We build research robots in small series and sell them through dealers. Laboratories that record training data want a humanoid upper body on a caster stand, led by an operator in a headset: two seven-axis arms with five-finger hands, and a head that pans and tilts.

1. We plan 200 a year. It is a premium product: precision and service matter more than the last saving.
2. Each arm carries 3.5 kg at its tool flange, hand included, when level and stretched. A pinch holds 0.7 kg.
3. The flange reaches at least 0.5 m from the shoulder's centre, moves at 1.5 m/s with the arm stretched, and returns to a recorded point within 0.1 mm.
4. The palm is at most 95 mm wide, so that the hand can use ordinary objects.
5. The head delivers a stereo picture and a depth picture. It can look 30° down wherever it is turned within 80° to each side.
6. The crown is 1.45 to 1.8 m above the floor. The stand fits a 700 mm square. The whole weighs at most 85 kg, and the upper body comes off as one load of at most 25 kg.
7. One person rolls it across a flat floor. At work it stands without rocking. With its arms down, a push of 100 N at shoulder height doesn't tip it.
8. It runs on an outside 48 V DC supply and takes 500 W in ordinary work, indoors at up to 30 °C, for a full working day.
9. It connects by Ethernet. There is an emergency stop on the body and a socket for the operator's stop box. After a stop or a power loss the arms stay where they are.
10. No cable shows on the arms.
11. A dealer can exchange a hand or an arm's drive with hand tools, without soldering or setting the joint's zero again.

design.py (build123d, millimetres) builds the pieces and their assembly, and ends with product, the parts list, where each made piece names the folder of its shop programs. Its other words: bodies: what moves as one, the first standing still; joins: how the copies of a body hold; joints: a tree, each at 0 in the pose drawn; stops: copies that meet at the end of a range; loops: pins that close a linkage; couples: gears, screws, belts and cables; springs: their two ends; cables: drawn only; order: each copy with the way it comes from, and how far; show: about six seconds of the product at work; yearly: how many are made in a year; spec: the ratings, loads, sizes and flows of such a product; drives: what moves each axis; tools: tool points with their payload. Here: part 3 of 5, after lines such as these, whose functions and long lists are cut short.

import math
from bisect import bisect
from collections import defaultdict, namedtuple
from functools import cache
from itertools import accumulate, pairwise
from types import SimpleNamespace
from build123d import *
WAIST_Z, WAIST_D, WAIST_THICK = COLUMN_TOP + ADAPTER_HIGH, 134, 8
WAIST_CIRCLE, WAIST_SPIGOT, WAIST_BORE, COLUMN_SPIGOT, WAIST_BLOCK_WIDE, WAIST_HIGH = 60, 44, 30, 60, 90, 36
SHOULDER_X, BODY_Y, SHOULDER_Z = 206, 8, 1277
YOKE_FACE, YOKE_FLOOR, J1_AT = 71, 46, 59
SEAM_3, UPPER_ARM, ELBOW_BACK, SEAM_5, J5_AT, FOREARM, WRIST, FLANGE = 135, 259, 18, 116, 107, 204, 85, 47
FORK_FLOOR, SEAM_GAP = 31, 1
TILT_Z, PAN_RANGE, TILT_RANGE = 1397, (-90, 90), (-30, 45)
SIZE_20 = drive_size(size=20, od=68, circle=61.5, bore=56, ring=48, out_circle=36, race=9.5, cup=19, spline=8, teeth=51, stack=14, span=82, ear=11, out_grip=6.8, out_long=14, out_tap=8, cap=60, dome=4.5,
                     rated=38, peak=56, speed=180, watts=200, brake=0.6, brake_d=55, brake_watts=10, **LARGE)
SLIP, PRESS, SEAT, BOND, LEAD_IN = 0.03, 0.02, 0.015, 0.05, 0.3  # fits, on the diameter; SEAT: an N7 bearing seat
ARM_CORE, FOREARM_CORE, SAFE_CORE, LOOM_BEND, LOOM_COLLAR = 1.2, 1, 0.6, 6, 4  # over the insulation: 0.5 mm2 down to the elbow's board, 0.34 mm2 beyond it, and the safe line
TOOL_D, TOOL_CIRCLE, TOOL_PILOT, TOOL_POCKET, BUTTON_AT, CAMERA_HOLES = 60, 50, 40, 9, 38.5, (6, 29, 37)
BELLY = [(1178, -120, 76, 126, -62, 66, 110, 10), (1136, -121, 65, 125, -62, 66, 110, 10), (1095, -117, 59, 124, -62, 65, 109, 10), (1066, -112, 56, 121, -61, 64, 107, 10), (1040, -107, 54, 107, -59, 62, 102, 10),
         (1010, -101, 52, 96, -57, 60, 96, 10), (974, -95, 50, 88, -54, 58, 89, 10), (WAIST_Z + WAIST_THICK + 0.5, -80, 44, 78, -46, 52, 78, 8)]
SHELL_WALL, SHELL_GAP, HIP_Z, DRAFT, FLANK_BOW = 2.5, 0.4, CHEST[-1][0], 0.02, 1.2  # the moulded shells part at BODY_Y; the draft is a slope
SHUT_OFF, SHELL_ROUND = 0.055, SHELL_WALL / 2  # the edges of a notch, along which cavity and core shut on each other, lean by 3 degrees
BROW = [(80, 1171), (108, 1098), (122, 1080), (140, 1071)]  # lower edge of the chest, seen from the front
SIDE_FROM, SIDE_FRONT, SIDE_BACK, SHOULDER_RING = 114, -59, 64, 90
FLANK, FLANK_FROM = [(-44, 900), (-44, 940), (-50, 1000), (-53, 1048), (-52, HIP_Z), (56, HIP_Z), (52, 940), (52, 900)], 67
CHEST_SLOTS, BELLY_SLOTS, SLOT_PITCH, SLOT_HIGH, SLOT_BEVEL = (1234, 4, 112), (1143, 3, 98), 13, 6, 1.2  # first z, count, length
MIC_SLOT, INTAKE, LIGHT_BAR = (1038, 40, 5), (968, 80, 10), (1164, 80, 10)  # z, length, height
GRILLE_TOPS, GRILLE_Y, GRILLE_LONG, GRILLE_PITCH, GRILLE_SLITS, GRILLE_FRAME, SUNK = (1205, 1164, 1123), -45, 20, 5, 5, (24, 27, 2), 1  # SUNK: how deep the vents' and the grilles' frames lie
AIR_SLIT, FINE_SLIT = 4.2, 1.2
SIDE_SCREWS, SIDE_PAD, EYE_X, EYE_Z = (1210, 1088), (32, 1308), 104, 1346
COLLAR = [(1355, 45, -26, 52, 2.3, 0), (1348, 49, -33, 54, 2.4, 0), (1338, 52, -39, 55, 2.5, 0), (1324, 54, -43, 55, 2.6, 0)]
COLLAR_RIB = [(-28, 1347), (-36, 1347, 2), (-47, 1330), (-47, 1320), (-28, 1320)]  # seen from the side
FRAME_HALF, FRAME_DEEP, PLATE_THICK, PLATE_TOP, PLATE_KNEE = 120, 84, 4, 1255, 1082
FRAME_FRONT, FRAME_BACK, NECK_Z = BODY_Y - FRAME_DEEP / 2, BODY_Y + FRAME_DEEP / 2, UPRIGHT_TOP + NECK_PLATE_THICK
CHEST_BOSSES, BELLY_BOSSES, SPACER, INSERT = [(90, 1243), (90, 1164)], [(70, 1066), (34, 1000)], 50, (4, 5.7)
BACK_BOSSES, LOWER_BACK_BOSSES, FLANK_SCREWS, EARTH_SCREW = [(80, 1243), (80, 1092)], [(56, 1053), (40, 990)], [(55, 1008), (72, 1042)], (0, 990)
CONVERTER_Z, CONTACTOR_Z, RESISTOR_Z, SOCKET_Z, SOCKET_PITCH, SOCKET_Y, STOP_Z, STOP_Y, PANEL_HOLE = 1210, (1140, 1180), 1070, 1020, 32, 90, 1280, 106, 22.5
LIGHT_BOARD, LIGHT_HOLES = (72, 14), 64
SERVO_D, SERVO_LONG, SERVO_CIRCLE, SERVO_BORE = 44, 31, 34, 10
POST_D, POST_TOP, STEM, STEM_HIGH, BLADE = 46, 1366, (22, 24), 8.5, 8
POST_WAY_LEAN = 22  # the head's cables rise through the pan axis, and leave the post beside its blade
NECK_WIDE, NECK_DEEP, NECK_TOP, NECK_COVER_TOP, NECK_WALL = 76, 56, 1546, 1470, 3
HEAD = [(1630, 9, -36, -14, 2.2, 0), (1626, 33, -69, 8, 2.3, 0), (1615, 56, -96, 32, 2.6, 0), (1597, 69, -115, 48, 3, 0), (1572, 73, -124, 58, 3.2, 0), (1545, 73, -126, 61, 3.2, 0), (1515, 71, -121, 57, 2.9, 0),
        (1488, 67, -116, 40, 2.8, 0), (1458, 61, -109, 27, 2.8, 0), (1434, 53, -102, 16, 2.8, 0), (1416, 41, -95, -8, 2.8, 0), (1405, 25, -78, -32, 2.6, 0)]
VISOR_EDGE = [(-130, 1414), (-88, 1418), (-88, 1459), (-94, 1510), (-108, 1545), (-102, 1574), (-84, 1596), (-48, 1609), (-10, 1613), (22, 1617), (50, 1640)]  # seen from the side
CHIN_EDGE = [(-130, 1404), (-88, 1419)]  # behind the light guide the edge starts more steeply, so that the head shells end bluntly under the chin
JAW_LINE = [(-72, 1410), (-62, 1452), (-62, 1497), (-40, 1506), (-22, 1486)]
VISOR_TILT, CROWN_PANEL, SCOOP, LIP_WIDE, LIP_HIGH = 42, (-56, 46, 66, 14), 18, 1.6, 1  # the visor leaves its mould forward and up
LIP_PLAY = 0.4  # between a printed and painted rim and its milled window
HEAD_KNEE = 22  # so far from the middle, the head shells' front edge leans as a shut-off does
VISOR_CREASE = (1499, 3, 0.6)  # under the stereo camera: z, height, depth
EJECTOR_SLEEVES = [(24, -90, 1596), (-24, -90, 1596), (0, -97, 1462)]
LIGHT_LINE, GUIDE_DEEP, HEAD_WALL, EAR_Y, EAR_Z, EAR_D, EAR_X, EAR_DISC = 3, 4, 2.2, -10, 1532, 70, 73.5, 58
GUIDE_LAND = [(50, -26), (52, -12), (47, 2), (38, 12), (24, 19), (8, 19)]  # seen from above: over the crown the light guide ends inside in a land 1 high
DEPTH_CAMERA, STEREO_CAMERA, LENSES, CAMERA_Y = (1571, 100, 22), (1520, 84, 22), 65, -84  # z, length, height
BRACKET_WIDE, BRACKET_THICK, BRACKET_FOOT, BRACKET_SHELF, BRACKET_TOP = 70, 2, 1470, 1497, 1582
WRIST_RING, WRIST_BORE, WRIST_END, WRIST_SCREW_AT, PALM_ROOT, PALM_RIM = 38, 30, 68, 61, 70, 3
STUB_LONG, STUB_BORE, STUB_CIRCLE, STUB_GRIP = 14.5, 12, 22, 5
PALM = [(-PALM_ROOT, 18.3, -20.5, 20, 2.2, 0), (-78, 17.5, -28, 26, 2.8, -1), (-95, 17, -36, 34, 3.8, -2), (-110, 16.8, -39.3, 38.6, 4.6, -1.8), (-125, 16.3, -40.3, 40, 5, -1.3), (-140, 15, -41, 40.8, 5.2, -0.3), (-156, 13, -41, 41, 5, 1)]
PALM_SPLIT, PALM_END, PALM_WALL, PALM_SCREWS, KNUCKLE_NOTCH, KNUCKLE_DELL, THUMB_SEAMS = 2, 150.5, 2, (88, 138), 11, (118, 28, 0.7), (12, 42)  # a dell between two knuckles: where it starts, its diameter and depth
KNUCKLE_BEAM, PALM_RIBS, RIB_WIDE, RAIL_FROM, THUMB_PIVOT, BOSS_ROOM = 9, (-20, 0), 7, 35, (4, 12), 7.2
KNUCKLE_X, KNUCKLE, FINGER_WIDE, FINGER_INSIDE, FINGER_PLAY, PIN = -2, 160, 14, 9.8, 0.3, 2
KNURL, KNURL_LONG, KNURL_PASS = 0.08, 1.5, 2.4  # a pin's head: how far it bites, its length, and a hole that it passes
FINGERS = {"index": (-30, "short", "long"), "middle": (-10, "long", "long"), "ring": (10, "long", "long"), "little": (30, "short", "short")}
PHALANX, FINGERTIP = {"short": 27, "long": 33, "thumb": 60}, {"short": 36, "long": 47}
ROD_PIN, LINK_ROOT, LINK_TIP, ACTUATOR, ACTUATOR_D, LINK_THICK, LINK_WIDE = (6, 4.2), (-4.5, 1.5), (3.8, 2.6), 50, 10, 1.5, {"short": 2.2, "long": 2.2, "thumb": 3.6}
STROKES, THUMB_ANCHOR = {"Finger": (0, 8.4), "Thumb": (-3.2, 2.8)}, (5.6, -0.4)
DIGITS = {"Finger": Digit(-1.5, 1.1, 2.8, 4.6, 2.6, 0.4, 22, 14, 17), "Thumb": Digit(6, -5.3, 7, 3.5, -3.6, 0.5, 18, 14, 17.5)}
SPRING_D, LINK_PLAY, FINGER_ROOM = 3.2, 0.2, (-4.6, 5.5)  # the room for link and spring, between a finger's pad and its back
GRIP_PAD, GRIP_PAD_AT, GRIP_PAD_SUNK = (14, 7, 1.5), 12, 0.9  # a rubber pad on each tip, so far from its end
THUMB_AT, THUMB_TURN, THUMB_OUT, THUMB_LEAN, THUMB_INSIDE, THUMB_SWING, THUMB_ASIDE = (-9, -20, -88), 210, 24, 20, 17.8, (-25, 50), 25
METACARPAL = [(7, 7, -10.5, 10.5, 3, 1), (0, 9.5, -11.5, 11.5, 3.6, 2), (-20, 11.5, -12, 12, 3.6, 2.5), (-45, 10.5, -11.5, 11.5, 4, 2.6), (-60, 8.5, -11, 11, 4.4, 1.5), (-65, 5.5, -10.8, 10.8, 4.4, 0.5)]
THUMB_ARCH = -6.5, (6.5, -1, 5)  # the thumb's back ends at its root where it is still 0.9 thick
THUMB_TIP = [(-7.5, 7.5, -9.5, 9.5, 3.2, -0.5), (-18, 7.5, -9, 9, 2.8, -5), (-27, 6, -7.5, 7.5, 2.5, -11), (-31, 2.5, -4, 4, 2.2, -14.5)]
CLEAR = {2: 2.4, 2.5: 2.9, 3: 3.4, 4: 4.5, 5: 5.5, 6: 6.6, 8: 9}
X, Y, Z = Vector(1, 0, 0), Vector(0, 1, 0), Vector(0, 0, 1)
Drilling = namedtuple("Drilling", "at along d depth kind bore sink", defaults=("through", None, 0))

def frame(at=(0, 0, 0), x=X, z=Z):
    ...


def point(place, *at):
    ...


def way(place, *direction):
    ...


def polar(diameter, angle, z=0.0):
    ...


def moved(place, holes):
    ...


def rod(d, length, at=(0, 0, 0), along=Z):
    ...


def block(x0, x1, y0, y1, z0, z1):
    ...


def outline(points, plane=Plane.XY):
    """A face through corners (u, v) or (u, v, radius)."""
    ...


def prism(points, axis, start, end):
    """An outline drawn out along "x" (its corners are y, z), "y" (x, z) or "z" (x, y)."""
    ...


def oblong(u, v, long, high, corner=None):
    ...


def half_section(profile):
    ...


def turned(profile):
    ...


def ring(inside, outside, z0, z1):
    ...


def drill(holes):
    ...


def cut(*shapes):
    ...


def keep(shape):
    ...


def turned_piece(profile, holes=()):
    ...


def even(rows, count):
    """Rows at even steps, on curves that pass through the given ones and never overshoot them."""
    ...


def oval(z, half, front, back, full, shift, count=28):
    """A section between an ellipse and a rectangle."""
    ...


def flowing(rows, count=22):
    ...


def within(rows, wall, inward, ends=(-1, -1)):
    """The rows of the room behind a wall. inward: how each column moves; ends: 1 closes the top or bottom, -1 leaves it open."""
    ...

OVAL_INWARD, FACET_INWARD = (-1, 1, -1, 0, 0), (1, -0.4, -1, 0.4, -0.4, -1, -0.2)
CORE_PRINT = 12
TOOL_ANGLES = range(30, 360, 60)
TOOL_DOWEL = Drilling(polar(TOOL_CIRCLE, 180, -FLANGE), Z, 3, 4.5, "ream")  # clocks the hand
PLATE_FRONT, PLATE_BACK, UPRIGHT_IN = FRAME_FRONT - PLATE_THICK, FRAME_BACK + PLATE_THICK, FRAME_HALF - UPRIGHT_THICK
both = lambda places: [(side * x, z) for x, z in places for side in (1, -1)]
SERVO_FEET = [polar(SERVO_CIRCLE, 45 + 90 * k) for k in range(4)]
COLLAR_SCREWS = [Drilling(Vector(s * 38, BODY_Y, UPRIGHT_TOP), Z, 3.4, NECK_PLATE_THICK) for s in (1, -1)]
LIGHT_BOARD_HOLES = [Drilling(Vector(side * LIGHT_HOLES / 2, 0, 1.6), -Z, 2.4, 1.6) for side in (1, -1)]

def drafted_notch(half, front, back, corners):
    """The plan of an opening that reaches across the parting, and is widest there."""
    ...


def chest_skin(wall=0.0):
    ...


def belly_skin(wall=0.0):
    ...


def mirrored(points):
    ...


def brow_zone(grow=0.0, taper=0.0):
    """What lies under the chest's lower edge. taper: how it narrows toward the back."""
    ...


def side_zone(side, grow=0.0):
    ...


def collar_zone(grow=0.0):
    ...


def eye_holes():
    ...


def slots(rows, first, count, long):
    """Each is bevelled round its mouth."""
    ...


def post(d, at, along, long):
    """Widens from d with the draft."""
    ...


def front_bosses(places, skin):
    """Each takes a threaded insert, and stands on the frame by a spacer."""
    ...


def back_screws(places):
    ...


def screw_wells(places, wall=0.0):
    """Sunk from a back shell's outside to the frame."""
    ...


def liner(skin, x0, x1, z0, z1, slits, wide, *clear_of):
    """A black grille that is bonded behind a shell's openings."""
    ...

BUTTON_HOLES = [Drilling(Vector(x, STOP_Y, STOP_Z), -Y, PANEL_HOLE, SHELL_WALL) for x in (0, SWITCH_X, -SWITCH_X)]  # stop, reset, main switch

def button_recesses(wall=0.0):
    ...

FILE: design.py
def make_back_shell():
    with BuildPart() as shell:
        add(chest_skin())
        keep(block(-160, 160, BODY_Y + SHELL_GAP / 2, 160, 1000, 1400))
        cut(chest_skin(SHELL_WALL).cut(*screw_wells(BACK_BOSSES, 1.8), *button_recesses(SHELL_WALL)), side_zone(1, SHELL_GAP), side_zone(-1, SHELL_GAP), collar_zone(SHELL_GAP), *eye_holes())
        cut(*screw_wells(BACK_BOSSES), *button_recesses())
        drill([h._replace(bore=None) for h in back_screws(BACK_BOSSES)] + BUTTON_HOLES)
        add([prism(oblong(0, 1240 - k * SLOT_PITCH, CHEST_SLOTS[2], 5), "y", 90, 160) for k in range(7)], mode=Mode.SUBTRACT)
    return shell.part


SIDE_SEATS = [Drilling(Vector(FRAME_HALF + 3, 0, z), -X, CLEAR[3], 3, bore=(6.4, 20)) for z in SIDE_SCREWS]


def make_side_shell(side):
    face = SHOULDER_X - YOKE_FACE - SEAM_GAP
    seats = moved(Pos(0, BODY_Y, 0) * Rot(0, 0, 90 - 90 * side), SIDE_SEATS)
    with BuildPart() as shell:
        add(chest_skin())
        keep(side_zone(side))
        add(frame((side * face, BODY_Y, SHOULDER_Z), Z, X * side) * turned([(0, 0), (SHOULDER_RING - 3, 0), (SHOULDER_RING + 7, -8), (0, -8)]))
        cut(chest_skin(SHELL_WALL), rod(SIZE_20.od + 4, 60, (side * 100, BODY_Y, SHOULDER_Z), X * side), brow_zone(SHELL_GAP))
        add([rod(10, 20, (side * FRAME_HALF, BODY_Y, z), X * side) & chest_skin(1) for z in SIDE_SCREWS])
        add([rod(8, 20, (side * FRAME_HALF, BODY_Y + y, z), X * side) & chest_skin(1) for y, z in both([SIDE_PAD])])  # they rest on the upright
        drill(seats + [Drilling(Vector(side * 140, BODY_Y + 4, SIDE_SCREWS[0] + 13), -X * side, 2.5, 20)] + [Drilling(Vector(side * 140, GRILLE_Y, top + 6), -X * side, 2.5, 20) for top in GRILLE_TOPS])
        cut(*(prism(oblong(GRILLE_Y, top - (GRILLE_SLITS - 1) * GRILLE_PITCH / 2, *GRILLE_FRAME), "x", side * 110, side * 150) - chest_skin(SUNK) for top in GRILLE_TOPS))
        add([prism(oblong(GRILLE_Y, top - k * GRILLE_PITCH, GRILLE_LONG, 3), "x", side * 110, side * 150) for top in GRILLE_TOPS for k in range(GRILLE_SLITS)], mode=Mode.SUBTRACT)
    return shell.part


def flank_zone(side, grow=0.0):
    inner = lambda y: (side * (FLANK_FROM - grow + SHUT_OFF * abs(y - BODY_Y)), y)
    plan = [(side * 200, -80), inner(-80), inner(BODY_Y), inner(80), (side * 200, 80)]
    return prism([(y + grow * math.copysign(1, y), z - SHELL_GAP + grow) for y, z in FLANK], "x", -200, 200) & prism(plan, "z", 900, 1100)


def waist_opening():
    return prism(drafted_notch(WAIST_BLOCK_WIDE / 2 + 7, PLATE_FRONT - 4, PLATE_BACK + 4, (4, 4)), "z", 900, WAIST_Z + 14)


def over_flanks():
    """The belly shell's ledge in front of each flank panel falls toward the parting."""
    front, back, ledge = SIDE_FRONT + 3, BODY_Y + 12, HIP_Z - SHELL_GAP
    return prism([(front, ledge), (back, ledge - SHUT_OFF * (back - front)), (back, 1400), (front, 1400)], "x", -200, 200)


def light_bar_outline(grow=0.0):
    z, long, high = LIGHT_BAR
    return mirrored([(long / 2 + grow, z + high / 2 + 3), (long / 2 - 2 + grow, z - high / 2 - grow, 4)])


def make_belly_shell():
    with BuildPart() as shell:
        add(belly_skin())
        keep(brow_zone(-SHELL_GAP).fuse(block(-160, 160, -160, BODY_Y - SHELL_GAP / 2, 900, HIP_Z - SHELL_GAP)))
        cut(belly_skin(SHELL_WALL), flank_zone(1, SHELL_GAP), flank_zone(-1, SHELL_GAP), over_flanks(), waist_opening(), prism(light_bar_outline(0.1), "y", -160, -80))
        add(slots(BELLY, *BELLY_SLOTS) + [prism(oblong(0, *size), "y", -160, -70) for size in (MIC_SLOT, INTAKE)], mode=Mode.SUBTRACT)
        add(front_bosses(BELLY_BOSSES, belly_skin(1)))
    return shell.part


def make_intake_grille():
    z, long, high = INTAKE
    return liner(belly_skin, -long / 2 - 2, long / 2 + 2, z - high / 2 - 1, z + high / 2 + 4, range(-33, 34, 6), FINE_SLIT)


LIGHT_Y = -108


def make_light_bar():
    z, _, high = LIGHT_BAR
    with BuildPart() as bar:
        add(prism(light_bar_outline(), "y", BELLY[0][1] - 1.5, BELLY[0][1] + 4))
        keep(block(-50, 50, -160, 0, z - high, BROW[0][1] - SHELL_GAP))
        cut(prism(oblong(0, z + 1, LIGHT_HOLES - 7, high - 1.5, 1), "y", BELLY[0][1] + 0.1, BELLY[0][1] + 5))  # a thin face lets the light through
        add([rod(6, 9, (h.at.X, LIGHT_Y, z - 3), -Y) for h in LIGHT_BOARD_HOLES])
        drill([Drilling(Vector(h.at.X, LIGHT_Y, z - 3), -Y, 1.8, 6, "blind") for h in LIGHT_BOARD_HOLES])
    return bar.part


def make_flank_panel(side):
    """Two ribs inside reach to the back plate, and are screwed to it."""
    with BuildPart() as panel:
        add(belly_skin())
        keep(flank_zone(side))
        cut(belly_skin(SHELL_WALL))
        for x, z in FLANK_SCREWS:
            rib = [(side * x, FRAME_BACK), (side * x, FRAME_BACK - 10), (side * (x + 34), -30), (side * 130, -30), (side * 130, FRAME_BACK)]
            add([prism(rib, "z", z - 1.5, z + 1.5) & belly_skin(1), rod(8, 12, (side * x, FRAME_BACK, z), -Y)])
        drill([Drilling(Vector(side * x, FRAME_BACK, z), -Y, 2.3, 10.5, "blind") for x, z in FLANK_SCREWS])
    return panel.part


GATE_PAD = Vector(0, BELLY[3][6], HIP_Z - 5)
SOCKET_HOLES = [Drilling(Vector(k * SOCKET_PITCH, SOCKET_Y, SOCKET_Z), -Y, PANEL_HOLE, SHELL_WALL) for k in (-1, 0, 1)]


def socket_recess(wall=0.0):
    mouth = outline(oblong(0, SOCKET_Z, 2 * SOCKET_PITCH + 30 + 2 * wall, 32 + 2 * wall, 14 + wall), Plane.XZ).translate(Y * (SOCKET_Y - wall))
    recess = extrude(mouth, 30, dir=Y, taper=-2, mode=Mode.PRIVATE).solid()
    return recess.fillet(SHELL_ROUND + wall, recess.faces().sort_by(Axis.Y)[0].edges())


def lower_back_room():
    """Rounded where the floor and the sockets' recess meet the wall."""
    room = belly_skin(SHELL_WALL).solid()
    floor = [face for face in room.faces().filter_by(GeomType.PLANE) if face.center().Z < WAIST_Z + 20]
    room = room.fillet(2 * SHELL_WALL, [edge for face in floor for edge in face.edges() if abs(edge.center().X) > 1 or abs(edge.center().Y - BODY_Y) > 1])
    room = (room - socket_recess(SHELL_WALL)).solid()
    round_recess = lambda box: box.min.Y > SOCKET_Y + 1.5 and box.min.Z > SOCKET_Z - 20 and box.max.Z < SOCKET_Z + 20
    return room.fillet(SHELL_ROUND, [edge for edge in room.edges() if round_recess(edge.bounding_box())])


def make_lower_back_shell():
    with BuildPart() as shell:
        add(belly_skin())
        keep(block(-160, 160, BODY_Y + SHELL_GAP / 2, 160, 900, HIP_Z - SHELL_GAP))
        cut(lower_back_room().cut(*screw_wells(LOWER_BACK_BOSSES, 1.8)), socket_recess(), flank_zone(1, SHELL_GAP), flank_zone(-1, SHELL_GAP), waist_opening(), *screw_wells(LOWER_BACK_BOSSES))
        drill([h._replace(bore=None) for h in back_screws(LOWER_BACK_BOSSES)] + SOCKET_HOLES)
        add(post(6, GATE_PAD, -Y, 2))
    return shell.part


def make_collar():
    """A dish in front of the neck makes room for the chin."""
    dish = lambda wall: flowing([(1352, 52 + wall, -84 - wall, -14 + wall, 2.4, 0), (1330, 47 + wall, -80 - wall, -26 + wall, 2.4, 0), (1321 - wall, 34 + wall, -72 - wall, -38 + wall, 2.2, 0)], 8)
    with BuildPart() as collar:
        add(chest_skin() & collar_zone())
        cut(chest_skin(SHELL_WALL) - dish(SHELL_WALL), dish(0))
        add([flowing(COLLAR, 8), prism(COLLAR_RIB, "x", -2, 2)])
        cut(flowing(within(COLLAR, SHELL_WALL, OVAL_INWARD, (1, -1)), 8), block(-80, 80, FRAME_FRONT - 1, 80, 1300, NECK_Z + 0.3), block(-80, 80, FRAME_FRONT - 1, -20, 1300, NECK_Z + 3))
        add([rod(8, COLLAR[0][0] - NECK_Z - 1, (h.at.X, BODY_Y, NECK_Z)) for h in COLLAR_SCREWS])
        drill([Drilling(Vector(0, BODY_Y, 1370), -Z, POST_D + 2, 20), *(Drilling(Vector(h.at.X, BODY_Y, NECK_Z), Z, 2.3, 11, "blind") for h in COLLAR_SCREWS)])
    return collar.part


# ---------------------------------------------------------------- Neck and head; y = 0 of the neck's pieces is the neck's axis

SERVO_OUTPUT = [polar(SERVO_CIRCLE, a) for a in (30, 150, 210, 330)]
POST_FOOT = NECK_Z + SERVO_LONG
TILT_SERVO = frame((-BLADE / 2 - SERVO_LONG, 0, TILT_Z), Y, X)


def make_servo_case():
    """Its foot is z = 0."""
    with BuildPart() as case:
        revolve(half_section([(SERVO_BORE, 0, 0.5), (SERVO_D, 0, 1), (SERVO_D, SERVO_LONG - 1, 0.5), (40.4, SERVO_LONG - 1), (40.4, SERVO_LONG - 7.2), (14.2, SERVO_LONG - 7.2), (14.2, SERVO_LONG - 10),
                              (24.4, SERVO_LONG - 10), (24.4, SERVO_LONG - 13.2), (SERVO_BORE, SERVO_LONG - 13.2)]), Axis.Z)
        drill([Drilling(p, Z, 3, 7, "blind") for p in SERVO_FEET])
    return case.part


def make_servo_output():
    top = SERVO_LONG
    return turned_piece([(SERVO_BORE, top, 0.5), (40, top, 0.5), (40, top - 7), (14, top - 7), (14, top - 10.1), (24, top - 10.1), (24, top - 13.1), (SERVO_BORE, top - 13.1)], [Drilling(p + Z * top, -Z, 3, 6.5, "blind") for p in SERVO_OUTPUT])


POST_FOOT_HOLES = [Drilling(p + Z * POST_TOP, -Z, CLEAR[3], POST_TOP - POST_FOOT) for p in SERVO_OUTPUT]
POST_BLADE_HOLES = moved(TILT_SERVO, [Drilling(p + Z * (SERVO_LONG + BLADE - 3.5), -Z, CLEAR[3], BLADE - 3.5, bore=(6.2, 3.5)) for p in SERVO_OUTPUT])


def neck_post_body(stock=0.0):
    with BuildPart() as post:
        revolve(half_section([(0, POST_FOOT - stock), (POST_D, POST_FOOT - stock), (POST_D, POST_TOP, 1), (0, POST_TOP)]), Axis.Z)
        revolve(outline([(0, POST_TOP - 1), (STEM[1] / 2 + 0.5, POST_TOP - 1), (STEM[0] / 2 - 1, POST_TOP + STEM_HIGH, 7), (0, POST_TOP + STEM_HIGH)], Plane.XZ), Axis.Z)  # the stem, a dome
        add([rod(SERVO_D, BLADE + stock, (-BLADE / 2 - stock, 0, TILT_Z), X), block(1 - BLADE / 2, BLADE / 2, -STEM[1] / 2, STEM[1] / 2, POST_TOP, TILT_Z)])
    return post.part


POST_WAY = Pos(0, 0, POST_FOOT) * Rot(0, POST_WAY_LEAN, 0)


def post_cable_way():
    return POST_WAY * rod(SERVO_BORE, 50, (0, 0, -CORE_PRINT))


def make_neck_post():
    with BuildPart() as post:
        add(neck_post_body())
        cut(post_cable_way())
        drill(POST_FOOT_HOLES + POST_BLADE_HOLES)
    return post.part


def neck_block(inset=0.0):
    half, deep = NECK_WIDE / 2 - inset, NECK_DEEP / 2 - inset
    with BuildPart() as neck:
        with BuildSketch(Plane.YZ):
            with BuildLine():
                Polyline((-deep, TILT_Z), (-deep, NECK_TOP - inset), (deep, NECK_TOP - inset), (deep, TILT_Z))
                ThreePointArc((deep, TILT_Z), (0, TILT_Z - deep), (-deep, TILT_Z))
            make_face()
        extrude(amount=half, both=True)
        if not inset:
            fillet([e for face in neck.faces().filter_by(Axis.X) for e in face.edges() if e.center().Z < NECK_TOP - 1], 2.8)
    return neck.part


def neck_cover_zone(grow=0.0):
    return block(NECK_WIDE / 2 - NECK_WALL - grow, 50, -40, 40, 1300, NECK_COVER_TOP + grow)


TILT_SCREWS = moved(TILT_SERVO, [Drilling(p - Z * NECK_WALL, Z, CLEAR[3], NECK_WALL) for p in SERVO_FEET])
NECK_COVER_SCREWS = [Drilling(Vector(NECK_WIDE / 2 - 1.9, y, NECK_COVER_TOP - 8), -X, 2.6, NECK_WALL - 1.9, bore=(4.6, 2)) for y in (-19, 19)]
CAMERA_PLUGS = [frame((x, NECK_DEEP / 2 - NECK_WALL, NECK_COVER_TOP - 26), Z, -Y) for x in (10, 19)]  # on the back wall, behind the neck cover
EAR_SCREWS = [(y, EAR_Z) for y in (-19, 1)]
BRACKET_SCREWS = [Drilling(Vector(x, -NECK_DEEP / 2 - BRACKET_THICK, BRACKET_FOOT + 10), Y, 3.4, BRACKET_THICK) for x in (-24, 24)]


def make_neck_housing():
    half, deep = NECK_WIDE / 2, NECK_DEEP / 2
    slot = [(0, TILT_Z), *((45 * math.sin(math.radians(a)), TILT_Z - 45 * math.cos(math.radians(a))) for a in (-80, -30, 20, 64))]
    with BuildPart() as neck:
        add(neck_block())
        cut(neck_block(NECK_WALL), neck_cover_zone(), prism(slot, "x", -STEM[0] / 2 - 1, STEM[0] / 2 + 1), prism(oblong(0, NECK_TOP - 14, 30, 12), "y", -40, 0))
        add([block(half - 14, half - NECK_WALL, h.at.Y - 6.5, h.at.Y + 6.5, h.at.Z - 4, h.at.Z + 4) for h in NECK_COVER_SCREWS])
        add([block(side * (half - 12), side * (half - 2), 1 - deep, 6, EAR_Z - 4, EAR_Z + 4) for side in (1, -1)])
        add([rod(8, 10, (h.at.X, 1 - deep, h.at.Z), Y) for h in BRACKET_SCREWS])
        drill([*TILT_SCREWS, *(Drilling(h.at - X * h.depth, -X, 1.8, 10, "blind") for h in NECK_COVER_SCREWS), *(Drilling(Vector(side * half, y, z), -X * side, 2.3, 12) for y, z in EAR_SCREWS for side in (1, -1)),
               *(Drilling(Vector(h.at.X, -deep, h.at.Z), Y, 2.3, 11) for h in BRACKET_SCREWS)])
    return neck.part


def make_neck_cover():
    with BuildPart() as cover:
        add(neck_block())
        keep(neck_cover_zone() & block(0, 50, -40, 40, 1300, NECK_COVER_TOP - 0.3))
        drill(NECK_COVER_SCREWS)
    return cover.part


CAMERA_SCREWS = [Drilling(Vector(x, CAMERA_Y + BRACKET_THICK, z), -Y, 3.4, BRACKET_THICK) for z in (DEPTH_CAMERA[0], STEREO_CAMERA[0]) for x in (-24, 24)]
BRACKET_WINDOW = (0, (DEPTH_CAMERA[0] + STEREO_CAMERA[0]) / 2 - 0.5, 32, 64, 5)  # it lays both cameras' sockets open


def make_camera_bracket():
    t, foot, shelf = BRACKET_THICK, BODY_Y - NECK_DEEP / 2, BRACKET_SHELF
    side = [(foot, BRACKET_FOOT), (foot, shelf + t, 2 * t), (CAMERA_Y + t, shelf + t, t), (CAMERA_Y + t, BRACKET_TOP), (CAMERA_Y, BRACKET_TOP), (CAMERA_Y, shelf, 2 * t), (foot - t, shelf, t), (foot - t, BRACKET_FOOT)]
    with BuildPart() as bracket:
        add(prism(side, "x", -BRACKET_WIDE / 2, BRACKET_WIDE / 2))
        cut(prism(oblong(*BRACKET_WINDOW), "y", CAMERA_Y - 1, CAMERA_Y + 3))
        drill(moved(Pos(0, BODY_Y, 0), BRACKET_SCREWS) + CAMERA_SCREWS)
    return bracket.part


def camera(size, deep, eyes):
    """Its back is z = 0, with a USB-C socket in the middle."""
    with BuildPart() as unit:
        add(prism(oblong(0, 0, *size[1:]), "z", 0, deep))
        cut(prism(oblong(0, 0, 8.4, 2.6), "z", 0, 6.2))
        add([Pos(x, 0, deep) * turned([(0, 0), (d, 0), (d, high, 0.3), (d - 3, high), (d - 5, high - 0.8), (0, high - 0.4)]) for x, d, high in eyes])
        drill([Drilling(Vector(h.at.X, 0, 0), Z, 3, 6, "blind") for h in CAMERA_SCREWS[:2]])
    return unit.part


def make_depth_camera():
    return camera(DEPTH_CAMERA, 23, [(-36, 9, 1), (0, 14, 1), (20, 8, 1), (36, 9, 1)])


def make_stereo_camera():
    return camera(STEREO_CAMERA, 22, [(-LENSES / 2, 14, 4), (LENSES / 2, 14, 4)])


@cache
def head_skin(wall=0.0):
    """The chin has a slight keel, for draft."""
    rows = within(HEAD, wall, OVAL_INWARD, (1, 1)) if wall else HEAD
    keel = rows[-1][0] + 0.1
    return flowing(rows, 30) & prism([(-100, keel + 100 * DRAFT), (0, keel), (100, keel + 100 * DRAFT), (100, 1700), (-100, 1700)], "y", -200, 200)


def visor_zone(back=0.0):
    """What lies before the visor's edge, seen from the side. Behind the edge it is widest in the middle, for draft, and leans more where the head's parting crosses crown and chin."""
    edge = [(y, z, 6 if k == 1 else 30) for k, (y, z) in enumerate(CHIN_EDGE + VISOR_EDGE[2:] if back else VISOR_EDGE)]
    middle = outline([edge[0][:2], *edge[1:-1], edge[-1][:2], (-150, edge[-1][1]), (-150, edge[0][1])], Plane.YZ)
    if not back:
        return Solid.extrude(middle, X * 100) + Solid.extrude(middle, X * -100)
    knee = lambda side: middle.translate(X * side * HEAD_KNEE + (Y - Z) * (back + DRAFT * (EAR_X - HEAD_KNEE)))
    first, *others = (Solid.extrude(knee(side), way) for side in (1, -1) for way in (((Y - Z) * SHUT_OFF - X * side) * HEAD_KNEE, (X * side + (Z - Y) * DRAFT) * 80))
    return first + others


VISOR_PULL = Vector(0, -math.cos(math.radians(VISOR_TILT)), math.sin(math.radians(VISOR_TILT)))
WINDOW_SIZES = [(0, DEPTH_CAMERA[0] - SCOOP / 2, DEPTH_CAMERA[1] + 4, DEPTH_CAMERA[2] + 2 + SCOOP, 14), (0, STEREO_CAMERA[0], STEREO_CAMERA[1] + 4, STEREO_CAMERA[2] + 2, 11.9)]
VISOR_WINDOWS = [oblong(*size) for size in WINDOW_SIZES]


def camera_windows(wall=0.0):
    """A scoop under the depth camera lets it look down at the hands."""
    (z1, long1, high1), (z2, long2, high2) = DEPTH_CAMERA, STEREO_CAMERA
    back, slope = CAMERA_Y - 20, 1.0
    upper = [outline(oblong(0, z1 - drop / 2, long1 + 4 + 2 * wall, high1 + 2 + drop + 2 * wall, high1 / 2 + wall), Plane.XZ).translate(Y * y).outer_wire() for y, drop in ((back, 0), (back - 30, 30 * slope))]
    return [Solid.make_loft(upper, ruled=True), prism(oblong(0, z2, long2 + 4 + 2 * wall, high2 + 2 + 2 * wall), "y", -150, back)]


@cache
def visor_blank():
    """As moulded, before its windows are milled. A shallow panel is sunk in its crown, a crease crosses its face, and sleeves for the ejectors stand inside."""
    (y, wide, long, corner), (z, high, deep) = CROWN_PANEL, VISOR_CREASE
    section = lambda at, inset: next(oval(at, half - inset, front + inset, back, *rest) for level, half, front, back, *rest in even(HEAD, 900) if level < at)
    crease = block(-80, 80, -150, -60, z, z + high) - Solid.make_loft([section(z - 0.5, deep + 0.1), section(z + high + 0.5, -0.3)])
    rims = [outline(oblong(0, y, wide + grow, long + grow, corner + grow / 2), Plane.XY.offset(1596)).translate(VISOR_PULL * far).outer_wire() for far, grow in ((15, -7), (70, 12))]
    crown = Solid.make_loft(rims, ruled=True) - head_skin(0.5)
    sleeves = [post(11, at, VISOR_PULL, 24) - Solid.make_cone(4.4, 3.9, 24, Plane(at, z_dir=VISOR_PULL)) for at in EJECTOR_SLEEVES]
    with BuildPart() as visor:
        add(head_skin())
        keep(visor_zone())
        cut(head_skin(HEAD_WALL).cut(*sleeves), crown, crease)
    return visor.part


def make_visor():
    with BuildPart() as visor:
        add(visor_blank())
        cut(*(prism(corners, "y", -150, -80) for corners in VISOR_WINDOWS))
    return visor.part


def window_lip(x, z, long, high, corner):
    """It stands proud through a window of the visor, on a flange that lies behind it."""
    band = lambda grow: prism(oblong(x, z, long + 2 * grow, high + 2 * grow, corner + grow), "y", -150, CAMERA_Y - 20)
    return (band(-LIP_PLAY) & head_skin(-LIP_HIGH)).fuse(band(2) & head_skin(HEAD_WALL + 0.1)).cut(head_skin(HEAD_WALL + 1.5), band(-LIP_PLAY - LIP_WIDE))


def make_camera_bezel():
    """Bonded behind the visor's windows, with a raised rim in each."""
    with BuildPart() as bezel:
        add([*camera_windows(2), block(-40, 40, CAMERA_Y - 22, CAMERA_Y - 20, STEREO_CAMERA[0], DEPTH_CAMERA[0])])
        keep(head_skin(HEAD_WALL + 0.6))
        cut(*(way_out.translate(Y * 0.5) for way_out in camera_windows()))
        add([window_lip(*size) for size in WINDOW_SIZES])
    return bezel.part


def make_light_guide():
    land = [(x, y, HEAD[3][0]) for x, y in mirrored(GUIDE_LAND)]
    with BuildPart() as guide:
        add(head_skin())
        keep(visor_zone(LIGHT_LINE) - visor_zone())
        cut(head_skin(GUIDE_DEEP))
        extrude(Face(Wire([Edge.make_spline(land), Edge.make_line(land[-1], land[0])])), 40, dir=Z, mode=Mode.SUBTRACT)
    return guide.part


def make_light_strip():
    with BuildPart() as strip:
        add(head_skin(GUIDE_DEEP))
        keep(visor_zone(LIGHT_LINE) - visor_zone())
        cut(head_skin(GUIDE_DEEP + 1.2))
    return strip.part


EAR_SEATS = [Drilling(Vector(side * (NECK_WIDE / 2 + 2.5), BODY_Y + y, z), -X * side, 3.4, 2.5, bore=(6.2, 40)) for y, z in EAR_SCREWS for side in (1, -1)]


def ear_boss(wall=0.0):
    return frame((0, EAR_Y, EAR_Z), Y, X) * turned([(0, 50), (EAR_D + 4 - 2 * wall, 50), (EAR_D - 2 * wall, EAR_X - wall, 1.5), (0, EAR_X - wall)])


def ear_wells(wall=0.0):
    """Sunk from the ear to the neck housing."""
    return [post(6.2 + 2 * wall, (NECK_WIDE / 2 + (0 if wall else 2.5), BODY_Y + y, z), X, 60) for y, z in EAR_SCREWS]


def neck_opening():
    half, deep = NECK_WIDE / 2 + 0.8, NECK_DEEP / 2 + 3.5
    wide = deep + SHUT_OFF * (half + 9)
    return prism([(-9, BODY_Y - wide), (half, BODY_Y - deep, 2), (half, BODY_Y + deep, 2), (-9, BODY_Y + wide)], "z", 1300, EAR_Z - 8)


@cache
def left_head_shell():
    line = Plane.YZ.offset(30) * Face(Wire.make_polygon(JAW_LINE, close=False).offset_2d(0.6))
    groove = Solid.extrude(line, X * 60) - head_skin(0.5)
    with BuildPart() as shell:
        add([head_skin(), ear_boss()])
        keep(block(0.1, 100, -150, 100, 1300, 1700))
        cut(head_skin(HEAD_WALL).fuse(ear_boss(HEAD_WALL)).cut(*ear_wells(1.6)), visor_zone(LIGHT_LINE), groove, neck_opening(), *ear_wells())
        drill([h._replace(bore=None) for h in EAR_SEATS if h.at.X > 0])
    return shell.part


def make_head_shell(side):
    return handed(left_head_shell(), side, Plane.YZ)


def make_ear_disc():
    return turned_piece([(0, 0.6), (EAR_DISC - 14, 0.6), (EAR_DISC - 14, 0), (EAR_DISC, 0), (EAR_DISC, 1), (EAR_DISC - 6, 3.7), (EAR_DISC - 14, 3.7), (EAR_DISC - 16, 2.7), (EAR_DISC - 22, 2.7), (EAR_DISC - 24, 4.2), (0, 4.7)])


# ---------------------------------------------------------------- Hands: drawn as the left one, from the J7 axis

ADAPTER_RIM = 4
HAND_ADAPTER_PROFILE = [(20, 3 - FLANGE, 0.5), (TOOL_PILOT - SLIP, 3 - FLANGE, 0.5), (TOOL_PILOT - SLIP, -FLANGE), (TOOL_D, -FLANGE, LEAD_IN), (TOOL_D, -FLANGE - ADAPTER_RIM, 0.5), (WRIST_RING, -FLANGE - ADAPTER_RIM),
                        (WRIST_RING, -WRIST_END, 0.5), (WRIST_BORE, -WRIST_END, 0.5), (WRIST_BORE, -FLANGE - 6), (20, -FLANGE - 6)]
HAND_SCREWS = [Drilling(polar(TOOL_CIRCLE, a, -FLANGE - ADAPTER_RIM), Z, CLEAR[3], ADAPTER_RIM, sink=6.9) for a in TOOL_ANGLES]
WRIST_SCREWS = [Drilling(polar(WRIST_RING, a, -WRIST_SCREW_AT), -polar(2, a), CLEAR[3], 4.2, sink=6.9) for a in (90, 180, 270)]
HAND_PORT = Drilling(polar(WRIST_RING - 2.4, 0, -WRIST_SCREW_AT), -X, 6, 3.4, "ream through", bore=(12, 1.5))

HAND_DOWEL_HOLE = TOOL_DOWEL._replace(at=TOOL_DOWEL.at - Z * ADAPTER_RIM, depth=ADAPTER_RIM, kind="ream through")


def make_hand_adapter():
    return turned_piece(HAND_ADAPTER_PROFILE, HAND_SCREWS + WRIST_SCREWS + [HAND_PORT, HAND_DOWEL_HOLE])


STUB_TOP = STUB_LONG - WRIST_END
STUB_PROFILE = [(STUB_BORE, STUB_TOP, 1), (WRIST_BORE - SLIP, STUB_TOP, 0.5), (WRIST_BORE - SLIP, -WRIST_END), (WRIST_RING, -WRIST_END, LEAD_IN), (WRIST_RING, -PALM_ROOT, LEAD_IN), (STUB_BORE, -PALM_ROOT, 0.5)]
STUB_SCREWS = [Drilling(polar(STUB_CIRCLE, 45 + 90 * k, STUB_GRIP - PALM_ROOT), -Z, 3.2, STUB_GRIP, bore=(6, STUB_TOP + PALM_ROOT - STUB_GRIP)) for k in range(4)]
STUB_TAPS = [Drilling(h.at + h.along * (WRIST_RING - WRIST_BORE) / 2, h.along, 3, (WRIST_BORE - STUB_BORE) / 2 + 0.3, "tap through") for h in WRIST_SCREWS]
STUB_SLOT, STUB_SLOT_FLOOR = oblong(WRIST_BORE / 3, 0, 16, 5), -WRIST_SCREW_AT - 2  # the service port's leads slide into it


def make_wrist_stub():
    """Four screws clamp the palm's root to its face. It is a close fit in the adapter, and is screwed to it from three sides with its collar on the ring's end"""
    with BuildPart() as stub:
        revolve(half_section(STUB_PROFILE), Axis.Z)
        drill(STUB_SCREWS + STUB_TAPS)
        cut(prism(STUB_SLOT, "z", STUB_SLOT_FLOOR, STUB_TOP))
    return stub.part


def make_hand_port():
    return turned_piece([(0, -2.5), (6 - BOND, -2.5), (6 - BOND, 0), (11.6, 0), (11.6, 3, 0.5), (8, 3), (8, 8), (5.5, 8), (5.5, 3), (0, 3)])


def hull(circles, y0, y1):
    """Circles (x, z, radius) in a finger's plane, wrapped, from y0 to y1."""
    edges = []
    for (xa, za, ra), (xb, zb, rb) in zip(circles, circles[1:] + circles[:1]):
        turn = math.atan2(zb - za, xb - xa) - math.acos((ra - rb) / math.dist((xa, za), (xb, zb)))
        edges.append((turn, Vector(xa + ra * math.cos(turn), y0, za + ra * math.sin(turn)), Vector(xb + rb * math.cos(turn), y0, zb + rb * math.sin(turn))))
    arcs = []
    for (t0, _, start), (t1, end, _), (x, z, r) in zip(edges[-1:] + edges, edges, circles):
        middle = t0 + (t1 - t0) % math.tau / 2
        arcs.append(Edge.make_three_point_arc(start, (x + r * math.cos(middle), y0, z + r * math.sin(middle)), end))
    return Solid.extrude(Face(Wire([e for arc, (_, a, b) in zip(arcs, edges) for e in (arc, Edge.make_line(a, b))])), Y * (y1 - y0))


def pin_holes(places, half, d=PIN):
    """Pins run in reamed holes; a wider one only lets a pin through."""
    return [Drilling(Vector(x, -half, z), Y, d, 2 * half, "ream through" if d == PIN else "through") for x, z in places]


digit = lambda kind: "Thumb" if kind == "thumb" else "Finger"


def tip_pin_at(kind):
    return Vector(LINK_TIP[0], 0, LINK_TIP[1] - PHALANX[kind])


def spring_anchor(kind):
    """The pin in a finger's base that its return spring is hooked on; the other hook is on the coupling link's pin in the tip."""
    d = DIGITS[digit(kind)]
    return d.anchor_x, tip_pin_at(kind).Z + math.sqrt((d.fitted - PIN) ** 2 - (LINK_TIP[0] - d.anchor_x) ** 2)


def make_return_spring(name):
    d = DIGITS[name]
    return turned_piece(ring(SPRING_D - 2 * d.wire, SPRING_D, 0, d.fitted))


LUG, THUMB_LUG = FINGER_INSIDE / 2 - FINGER_PLAY, THUMB_INSIDE / 2 - FINGER_PLAY
ACTUATOR_FOOT = (KNUCKLE_X + ROD_PIN[0], ROD_PIN[1] + ACTUATOR - KNUCKLE)
THUMB_SERVO, THUMB_SERVO_TOP = (12, 30), THUMB_AT[2] - 6
THUMB_SERVO_SCREWS = [Drilling(Vector(THUMB_AT[0] - THUMB_SERVO[0] / 2 - 2, THUMB_AT[1], THUMB_SERVO_TOP - z), X, CLEAR[2.5], 2, bore=(5.2, 8)) for z in (8, 24)]
PALM_SEATS = [Drilling(Vector(PALM_SPLIT - 3, 0, -s), X, 2.6, 3, bore=(4.8, 25)) for s in PALM_SCREWS]
CONTROLLER = (-9, 19, -126, 22, 30)  # its seat, place and size
WRIST_INSERTS = [Drilling(Vector(h.at.X, h.at.Y, -PALM_ROOT), -Z, INSERT[0], 7, "blind") for h in STUB_SCREWS]
LEAD_TUNNEL = Vector(-4.5, 0, -116)
THUMB_PIVOT_AT = Vector(THUMB_AT) + Z
THUMB_PIVOT_HOLE = Drilling(THUMB_PIVOT_AT, Z, THUMB_PIVOT[0], 19)
OUTER_LUG = (FINGERS["little"][0] + FINGER_WIDE / 2 + FINGER_PLAY, 40.3)  # beside the little finger, for the knuckle pin's head
PALM_PIN_HOLES = pin_holes([(KNUCKLE_X, -KNUCKLE), ACTUATOR_FOOT], 41) + moved(Pos(KNUCKLE_X, 0, -KNUCKLE), pin_holes([LINK_ROOT], 36))


@cache
def palm_skin(wall=0.0):
    return flowing(within(PALM, wall, OVAL_INWARD, (1, -1)) if wall else PALM, 14)


def knuckle_lug(half, link_y, *root):
    """It stands between a finger's side walls, and anchors the coupling link in a slot."""
    slot = LINK_THICK / 2 + LINK_PLAY
    return hull([*root, (*LINK_ROOT, 3), (0, 0, 3.4)], -half, half).cut(block(-10, 4, link_y - slot, link_y + slot, -6, 5))


@cache
def left_palm():
    """Its root is a whole oval, and its heel is solid up to the hand's back. The actuators push between the heel's foot wall and the knuckle beam, which two deep ribs and two side rails tie together."""
    x, y, _ = THUMB_AT
    servo = lambda grow, top: block(x - 6 - 2 * (grow > 1), top, y - 6 - grow, y + 6 + grow, THUMB_SERVO_TOP, THUMB_SERVO_TOP - THUMB_SERVO[1] - grow)
    seat, cy, cz, wide, long = CONTROLLER
    foot, rim = ACTUATOR_FOOT[1] - 3, -PALM_ROOT - PALM_RIM
    wall = lambda y0, y1, z0, z1: block(-30, 30, y0, y1, z0, z1)
    deep = [wall(-50, 50, foot, -60), *(prism([(-30, foot + 1), (30, foot + 1), (30, -125), (7, 4 - PALM_END), (-30, 4 - PALM_END)], "y", at - RIB_WIDE / 2, at + RIB_WIDE / 2) for at in PALM_RIBS)]
    solid = [*deep, wall(-50, 50, KNUCKLE_BEAM - PALM_END, -170), *(wall(side * RAIL_FROM, side * 50, foot + 1, -170) for side in (1, -1)), servo(2, -4),
             block(-30, seat, cy - wide / 2, cy + wide / 2, foot + 1, -170), rod(8, 40, (-30, 0, -PALM_SCREWS[1]), X)]
    with BuildPart() as palm:
        add(palm_skin())
        cut(block(PALM_SPLIT, 30, -50, 50, rim, -170), block(-30, 30, -50, 50, -PALM_END, -170), palm_skin(PALM_WALL).cut(*solid))
        add([palm_skin(PALM_WALL + 0.3) & part for part in deep])
        cut(block(-30, 30, -50, y + 7, THUMB_SERVO_TOP, THUMB_AT[2] + 7), rod(BOSS_ROOM, 30, (PALM_SPLIT, 0, -PALM_SCREWS[0]), X))
        cut(prism(oblong(0, -PALM_SCREWS[1], RIB_WIDE + 3, BOSS_ROOM, 1), "x", PALM_SPLIT, 30))  # the second boss of the hand's back stands in a notch right across the rib
        for y_at, _, _ in FINGERS.values():
            cut(block(0.5, 20, y_at - 2.3, y_at + 2.3, foot + 7, foot - 6), rod(ACTUATOR_D + 1.5, 60, (ACTUATOR_FOOT[0], y_at, foot), -Z))
            add(Pos(KNUCKLE_X, y_at, -KNUCKLE) * knuckle_lug(LUG, DIGITS["Finger"].link_y, (-2, 9.4, 2.6), (-6, 9.4, 2.6)))
        add(Pos(KNUCKLE_X, 0, -KNUCKLE) * hull([(1, 9.4, 2.6), (-1, 9.4, 2.6), (0, 0, 3)], *OUTER_LUG))
        cut(servo(0.15, 20), rod(5, 2 * RIB_WIDE, LEAD_TUNNEL - Y * RIB_WIDE, Y))
        # The hand's cable runs from the root into a pocket that is open to the back, and on under the foot pin; the thumb's leads branch off
        cut(rod(8.5, 21, (0, -2, 3 - PALM_ROOT), (0, 2, -3)), prism(oblong(9.5, -88, 9, 18, 3), "x", -8.5, 20), rod(8, 20, (-4.5, 9.5, -92), -Z), rod(3.5, 22, (-3, 8, -82.8), -Y))
        drill(THUMB_SERVO_SCREWS + PALM_SEATS + WRIST_INSERTS + PALM_PIN_HOLES + [THUMB_PIVOT_HOLE])
    return palm.part


@cache
def left_hand_back():
    between, (start, d, deep) = [(a[0] + b[0]) / 2 for a, b in pairwise(FINGERS.values())], KNUCKLE_DELL
    crest = lambda s: next(row[1] + row[5] for row in even(PALM, 90) if row[0] < -s)
    dell = Vector(crest(PALM_END) - deep - crest(start), 0, start - PALM_END)
    with BuildPart() as back:
        add(palm_skin())
        keep(block(PALM_SPLIT + 0.2, 30, -50, 50, -170, -PALM_ROOT - PALM_RIM - 0.2))
        cut(palm_skin(PALM_WALL), block(-10, 8.6, -50, 50, -PALM_END, -170))
        cut(*(rod(KNUCKLE_NOTCH, 30, (0, y, 2 - KNUCKLE), X) for y in between), *(rod(d, 45, (crest(start) + 0.1 + d / 2, y, -start), dell) for y in between))
        add([rod(6.5, 20, (PALM_SPLIT, 0, -s), X) & palm_skin(1) for s in PALM_SCREWS])
        drill([Drilling(Vector(PALM_SPLIT, 0, -s), X, 1.8, 8, "blind") for s in PALM_SCREWS])
    return back.part


def handed(shape, side, plane=Plane.XZ):
    with BuildPart() as piece:
        add(shape if side > 0 else shape.mirror(plane))
    return piece.part


def handed_holes(holes, side):
    flip = lambda v: Vector(v.X, side * v.Y, v.Z)
    return [h._replace(at=flip(h.at), along=flip(h.along)) for h in holes]


def make_palm(side):
    return handed(left_palm(), side)


def make_hand_back(side):
    return handed(left_hand_back(), side)


def finger_base_holes(kind):
    return pin_holes([(0, 0), ROD_PIN, spring_anchor(kind), (0, -PHALANX[kind])], FINGER_WIDE / 2) + pin_holes([LINK_ROOT], FINGER_WIDE / 2, KNURL_PASS)


def make_finger_base(kind):
    """Two side walls, joined by a pad and a back. The knuckle is its origin."""
    long, half = PHALANX[kind], FINGER_WIDE / 2
    with BuildPart() as link:
        add(hull([(*ROD_PIN, 2.6), (0, 0, 6.3), (0, -long, 6.3)], -half, half))
        fillet([e for face in link.faces().filter_by(Axis.Y) for e in face.edges()], 1.2)
        cut(block(*FINGER_ROOM, -FINGER_INSIDE / 2, FINGER_INSIDE / 2, 20, -60), *(block(-12, 12, -FINGER_INSIDE / 2, FINGER_INSIDE / 2, z0, z1) for z0, z1 in ((20, -9), (9 - long, -60))))
        drill(finger_base_holes(kind))
    return link.part


def tip_tongue(half, inside):
    """The root of a fingertip: it turns on the joint's pin, and takes the pin of the coupling link and the return spring."""
    return hull([(*LINK_TIP, 2.6), (0, 0, 4.6), (-0.5, -9, 4.4)], -half, half).cut(block(-12, 12, -inside, inside, -4.6, 12))


def tongue_holes(half):
    return pin_holes([(0, 0), LINK_TIP], half)


def tip_rows(kind):
    if kind == "thumb":
        return THUMB_TIP
    long = FINGERTIP[kind]
    return [(-7, 6, -6.8, 6.8, 3.4, -0.5), (-0.55 * long, 5.6, -6.4, 6.4, 2.8, -0.11 * long), (4 - long, 4.8, -5.4, 5.4, 2.4, -0.28 * long), (-long, 1.8, -2.4, 2.4, 2.1, -0.33 * long)]


def pad_seat(kind):
    """A flat on the gripping side of a tip; z points out of it."""
    rows = even(tip_rows(kind), 120)
    near, far = (next(Vector(shift - half, 0, z) for z, half, _, _, _, shift in rows if z < rows[-1][0] + GRIP_PAD_AT + k * 0.4 * GRIP_PAD[0]) for k in (1, -1))
    return frame((near + far) / 2, far - near, Y.cross(far - near)) * Pos(0, 0, -GRIP_PAD_SUNK)


def pad_recess(kind):
    half = GRIP_PAD[0] / 2 + 0.2
    return pad_seat(kind) * block(-half, half, -12, 12, 0, 4)


def make_grip_pad():
    long, wide, thick = GRIP_PAD
    with BuildPart() as pad:
        with BuildSketch():
            RectangleRounded(long, wide, 2)
        extrude(amount=thick)
    return pad.part


def make_fingertip(kind):
    with BuildPart() as tip:
        add(flowing(tip_rows(kind), 12))
        add(prism(oblong(0.6, 0, 11, FINGER_WIDE + 0.4, 3), "z", -7.4, -10.4))  # a collar
        add(tip_tongue(LUG, DIGITS["Finger"].slot))
        cut(pad_recess(kind))
        drill(tongue_holes(LUG))
    return tip.part


def link_length(kind):
    return math.dist(LINK_ROOT, (LINK_TIP[0], LINK_TIP[1] - PHALANX[kind]))


def link_outline(kind):
    long = link_length(kind)
    with BuildSketch(mode=Mode.PRIVATE) as flat:
        with Locations((0, 0), (long, 0)):
            Circle(2.1)
        with Locations((long / 2, 0)):
            Rectangle(long, LINK_WIDE[kind])
    return flat.face()


def link_eyes(kind):
    return [Drilling(Vector(x, 0, LINK_THICK), -Z, PIN, LINK_THICK, "ream through") for x in (0, link_length(kind))]


def make_coupling_link(kind):
    """The thumb's, the longest, buckles at 540 N: 3.6 times its actuator's peak."""
    with BuildPart() as link:
        extrude(link_outline(kind), LINK_THICK, dir=Z)
        drill(link_eyes(kind))
    return link.part


THUMB_STRUT = Vector(LINK_TIP[0] - THUMB_ANCHOR[0], 0, LINK_TIP[1] - PHALANX["thumb"] - THUMB_ANCHOR[1])
LONGER_EYE = {"Finger": 0, "Thumb": THUMB_STRUT.length - ACTUATOR}


def make_actuator_case(kind):
    """The rod leaves toward -z; the eye of a finger's actuator is the origin."""
    back, out = STROKES[kind]
    with BuildPart() as case:
        revolve(half_section([(0, -3.5), (ACTUATOR_D, -3.5, 0.5), (ACTUATOR_D, -39, 0.5), (4.1, -39), (4.1, -27 - out), (7.2, -27 - out), (7.2, -25 - back), (0, -25 - back)]), Axis.Z)
        add(hull([(0, LONGER_EYE[kind], 2.6), (0, -3, 2.6)], -2, 2))
        drill(pin_holes([(0, LONGER_EYE[kind])], 2))
    return case.part


def make_actuator_rod(kind):
    eye = DIGITS[kind].eye
    with BuildPart() as push:
        revolve(half_section([(0, -25), (7, -25), (7, -27), (4, -27), (4, 1.3 - ACTUATOR), (0, 1.3 - ACTUATOR)]), Axis.Z)
        add(rod(4.4, 2 * eye, (0, -eye, -ACTUATOR), Y))
        drill(pin_holes([(0, -ACTUATOR)], eye))
    return push.part


def make_thumb_servo_case():
    """Its top is z = 0; its screws come from -x."""
    wide, long = THUMB_SERVO
    with BuildPart() as case:
        add(prism(oblong(0, 0, wide, wide, 1), "z", -long, 0))
        cut(turned([(0, 0), (6.1, 0), (6.1, -2), (9.2, -2), (9.2, -4.1), (0, -4.1)]))
        drill([Drilling(Vector(-wide / 2, 0, h.at.Z - THUMB_SERVO_TOP), X, 2.5, 5, "blind") for h in THUMB_SERVO_SCREWS])
    return case.part


def shaft_flats(play=0.0):
    return rod(6 + 2 * play, 5.5, (0, 0, 0.5)) & block(-2 - play, 2 + play, -4, 4, 0, 7)


def make_thumb_servo_shaft():
    with BuildPart() as shaft:
        revolve(half_section([(0, 0.5), (6, 0.5), (6, -2.05), (9, -2.05), (9, -4.05), (0, -4.05)]), Axis.Z)
        add(shaft_flats())
    return shaft.part


THUMB_ROOT = Pos(THUMB_OUT, 0, 0) * Rot(0, -THUMB_LEAN, 0)
THUMB_BASE_HOLES = moved(THUMB_ROOT, pin_holes([(0, 0), LINK_ROOT, THUMB_ANCHOR], THUMB_LUG))
THUMB_BODY_HOLES = pin_holes([(0, 0), spring_anchor("thumb"), (0, -PHALANX["thumb"])], 12) + pin_holes([LINK_ROOT, THUMB_ANCHOR, tuple(tip_pin_at("thumb"))[::2]], 12, KNURL_PASS)
THUMB_MARKS = [Drilling(Vector(x, side * 12, -THUMB_SEAMS[1] - 4), -Y * side, 2, 1.4, "blind") for x in (1, 7) for side in (1, -1)]  # two sunk screw heads on each side


def make_thumb_base():
    """Its hub runs on the servo's shaft below and on a pin of the palm above; its lug anchors the coupling link on one side of the knuckle, and the actuator on the other."""
    lug = knuckle_lug(THUMB_LUG, DIGITS["Thumb"].link_y, (*THUMB_ANCHOR, 3), (-9, 4.6, 3.6))
    with BuildPart() as base:
        add([rod(12, 11, (0, 0, -5.5)), rod(8, 1.1, (0, 0, 5.5)), block(0, THUMB_OUT - 9, -5, 5, -3, 5.4)])
        add(THUMB_ROOT * lug.cut(block(-1.8, 10, -2.3, 2.3, -6, 8)))
        cut(Pos(0, 0, THUMB_SERVO_TOP - THUMB_AT[2]) * shaft_flats(BOND), rod(THUMB_PIVOT[0] + 0.25, 7, (0, 0, 0.8)))
        drill(THUMB_BASE_HOLES)
    return base.part


def make_thumb_body():
    long, half = PHALANX["thumb"], THUMB_INSIDE / 2
    with BuildPart() as thumb:
        add(flowing(METACARPAL, 14))
        cut(prism([(-20, 20), (10.4, 20), (10.4, 12 - long), (20, 8 - long), (20, -80), (-20, -80), (-20, 9 - long), (-5.4, 9 - long), (-5.4, -11), (-20, -11)], "y", -half, half))
        cut(prism(mirrored([(half, 20), (half, THUMB_ARCH[0]), THUMB_ARCH[1]]), "x", 10, 20))
        cut(rod(ACTUATOR_D + 1, long, (THUMB_ANCHOR[0] - 0.3, 0, 10), -Z))
        cut(*(block(-20, 20, -20, 20, -seam, -seam - 0.8) - flowing(within(METACARPAL, 0.4, OVAL_INWARD), 14) for seam in THUMB_SEAMS))
        drill(THUMB_BODY_HOLES + THUMB_MARKS)
    return thumb.part


def make_thumb_tip():
    with BuildPart() as tip:
        add(flowing(THUMB_TIP, 10))
        add(tip_tongue(THUMB_LUG, DIGITS["Thumb"].slot))
        cut(pad_recess("thumb"))
        drill(tongue_holes(THUMB_LUG))
    return tip.part


def make_hand_controller():
    with BuildPart() as module:
        add([block(-CONTROLLER[3] / 2, CONTROLLER[3] / 2, -CONTROLLER[4] / 2, CONTROLLER[4] / 2, 0, 1.6), block(-8, 8, -12, 8, 1.6, 4), block(-6, 6, 10, 14, 1.6, 4.5)])
    return module.part


# ---------------------------------------------------------------- Where each copy stands, and the order of assembly

places, bodies = defaultdict(list), defaultdict(list, frame=[])
joins, joints, couples, loops, stops, springs, drives, tools, cables = [], [], [], [], [], [], [], [], []
SIDES, HERE, OVER = {"left": 1, "right": -1}, Location(), Rot(180, 0, 0)
xyz = lambda v: [round(c, 4) for c in Vector(v)]


def put(piece, place=HERE, body="frame"):
    places[piece].append(place)
    bodies[body].append(name := f"{piece}-{len(places[piece])}")
    return name


def step(names, source=None, travel=0):
    names = [names] if isinstance(names, str) else list(names)
    return {"put": names, "from": xyz(Vector(source).normalized()), "travel": travel} if source else {"put": names}


def winding_step(name, *moves):
    return {"put": [name], "path": [xyz(move) for move in moves]}


def group(name, steps, source, travel):
    return [{"group": name, "steps": steps}, step("@" + name, source, travel)]


def join(how, first, *others):
    joins.extend([first, other, how] for other in others)


def screws(size, holes, place=HERE, body="frame", lift=0.0):
    """One step for each way that the screws come from. lift: how far their heads bear above the holes' mouths."""
    by_way = defaultdict(list)
    for h in moved(place, holes):
        by_way[tuple(xyz(-h.along))].append(put("Screw " + size, Plane(h.at - h.along * lift, z_dir=-h.along).location, body))
    deepest = max(h.bore[1] if h.bore else 0 for h in holes)
    return [step(names, source, float(size.split("x")[1]) + deepest + 8) for source, names in by_way.items()]


def dowels(size, holes, holder, place=HERE, body="frame"):
    """Each is pressed to the bottom of its hole; all come from one way."""
    holes = moved(place, holes)
    names = [put("Dowel " + size, Plane(h.at + h.along * h.depth, z_dir=-h.along).location, body) for h in holes]
    join("press", holder, *names)
    return [step(names, -holes[0].along, 20)]


def sheltered_screws(size, holes, place):
    """Each comes in sideways from outside its pattern, and then goes into its hole."""
    names, = [s["put"] for s in screws(size, holes, place)]
    return [winding_step(name, h.along * -(float(size.split("x")[1]) + 10), way(place, h.at.X, h.at.Y, 0) * 2) for name, h in zip(names, holes)]


def hinge(name, on, moves, place, axis=Z, limits=None, **more):
    joints.append({"name": name, "type": "hinge", "on": on, "moves": moves, "at": list(place.position), "axis": list(way(place, axis)), **({"range": list(limits)} if limits else {}), **more})


def course(legs):
    """legs: (body, place, point, point, ...); a point is (x, y, z), or that and the cable's direction there. Gives each point's body, place and direction."""
    spots = [(body, point(place, *p[:3]), way(place, *p[3]) if len(p) > 3 else None) for body, place, *points in legs for p in points]
    onward = lambda k: (spots[min(k + 1, len(spots) - 1)][1] - spots[k][1]).normalized() if k < len(spots) - 1 else Vector()
    return [(body, at, (given or onward(k) + (onward(k - 1) if k else Vector())).normalized()) for k, (body, at, given) in enumerate(spots)]


def cable(d, *legs, finish="black rubber"):
    cables.append({"d": d, "finish": finish, "through": [[body, xyz(at), xyz(heading)] for body, at, heading in course(legs)]})


def loom(core, *legs):
    """Two cores a pole and the bus's twisted pair, which is as thick as one of them, lie loosely round the safe line."""
    spots, colours = course(legs), ("red", "black", "red", "black", "green")
    across, sections = Plane((0, 0, 0), z_dir=spots[0][2]).x_dir, []
    for (_, _, before), (body, at, heading) in pairwise(spots[:1] + spots):
        across -= (before + heading) * (across.dot(heading) / (1 + before.dot(heading)))
        sections.append((body, frame(at, across, heading)))
    lane = lambda at: [(body, place, (*at, (0, 0, 1))) for body, place in sections]
    for k, colour in enumerate(colours):
        cable(core, *lane(polar(core / math.sin(math.pi / len(colours)), 360 * k / len(colours))), finish=f"{colour} plastic")
    cable(SAFE_CORE, *lane(Vector()), finish="yellow plastic")


def tie_loom(place, saddle, body="frame"):
    """With the joint at the middle of its range and the cores side by side, untwisted."""
    tie = put("Cable tie", place, body)
    join("tie", tie, saddle)
    return {"put": [tie], "in_place": "tied"}


def shifted(leg, by):
    return (*leg[:2], *((*(Vector(p[:3]) + by), *p[3:]) for p in leg[2:]))


def pair(d, across, *legs):
    """A red and a black lead side by side."""
    for side, finish in ((1, "red plastic"), (-1, "black plastic")):
        cable(d, *(shifted(leg, across * side * d / 2) for leg in legs), finish=finish)
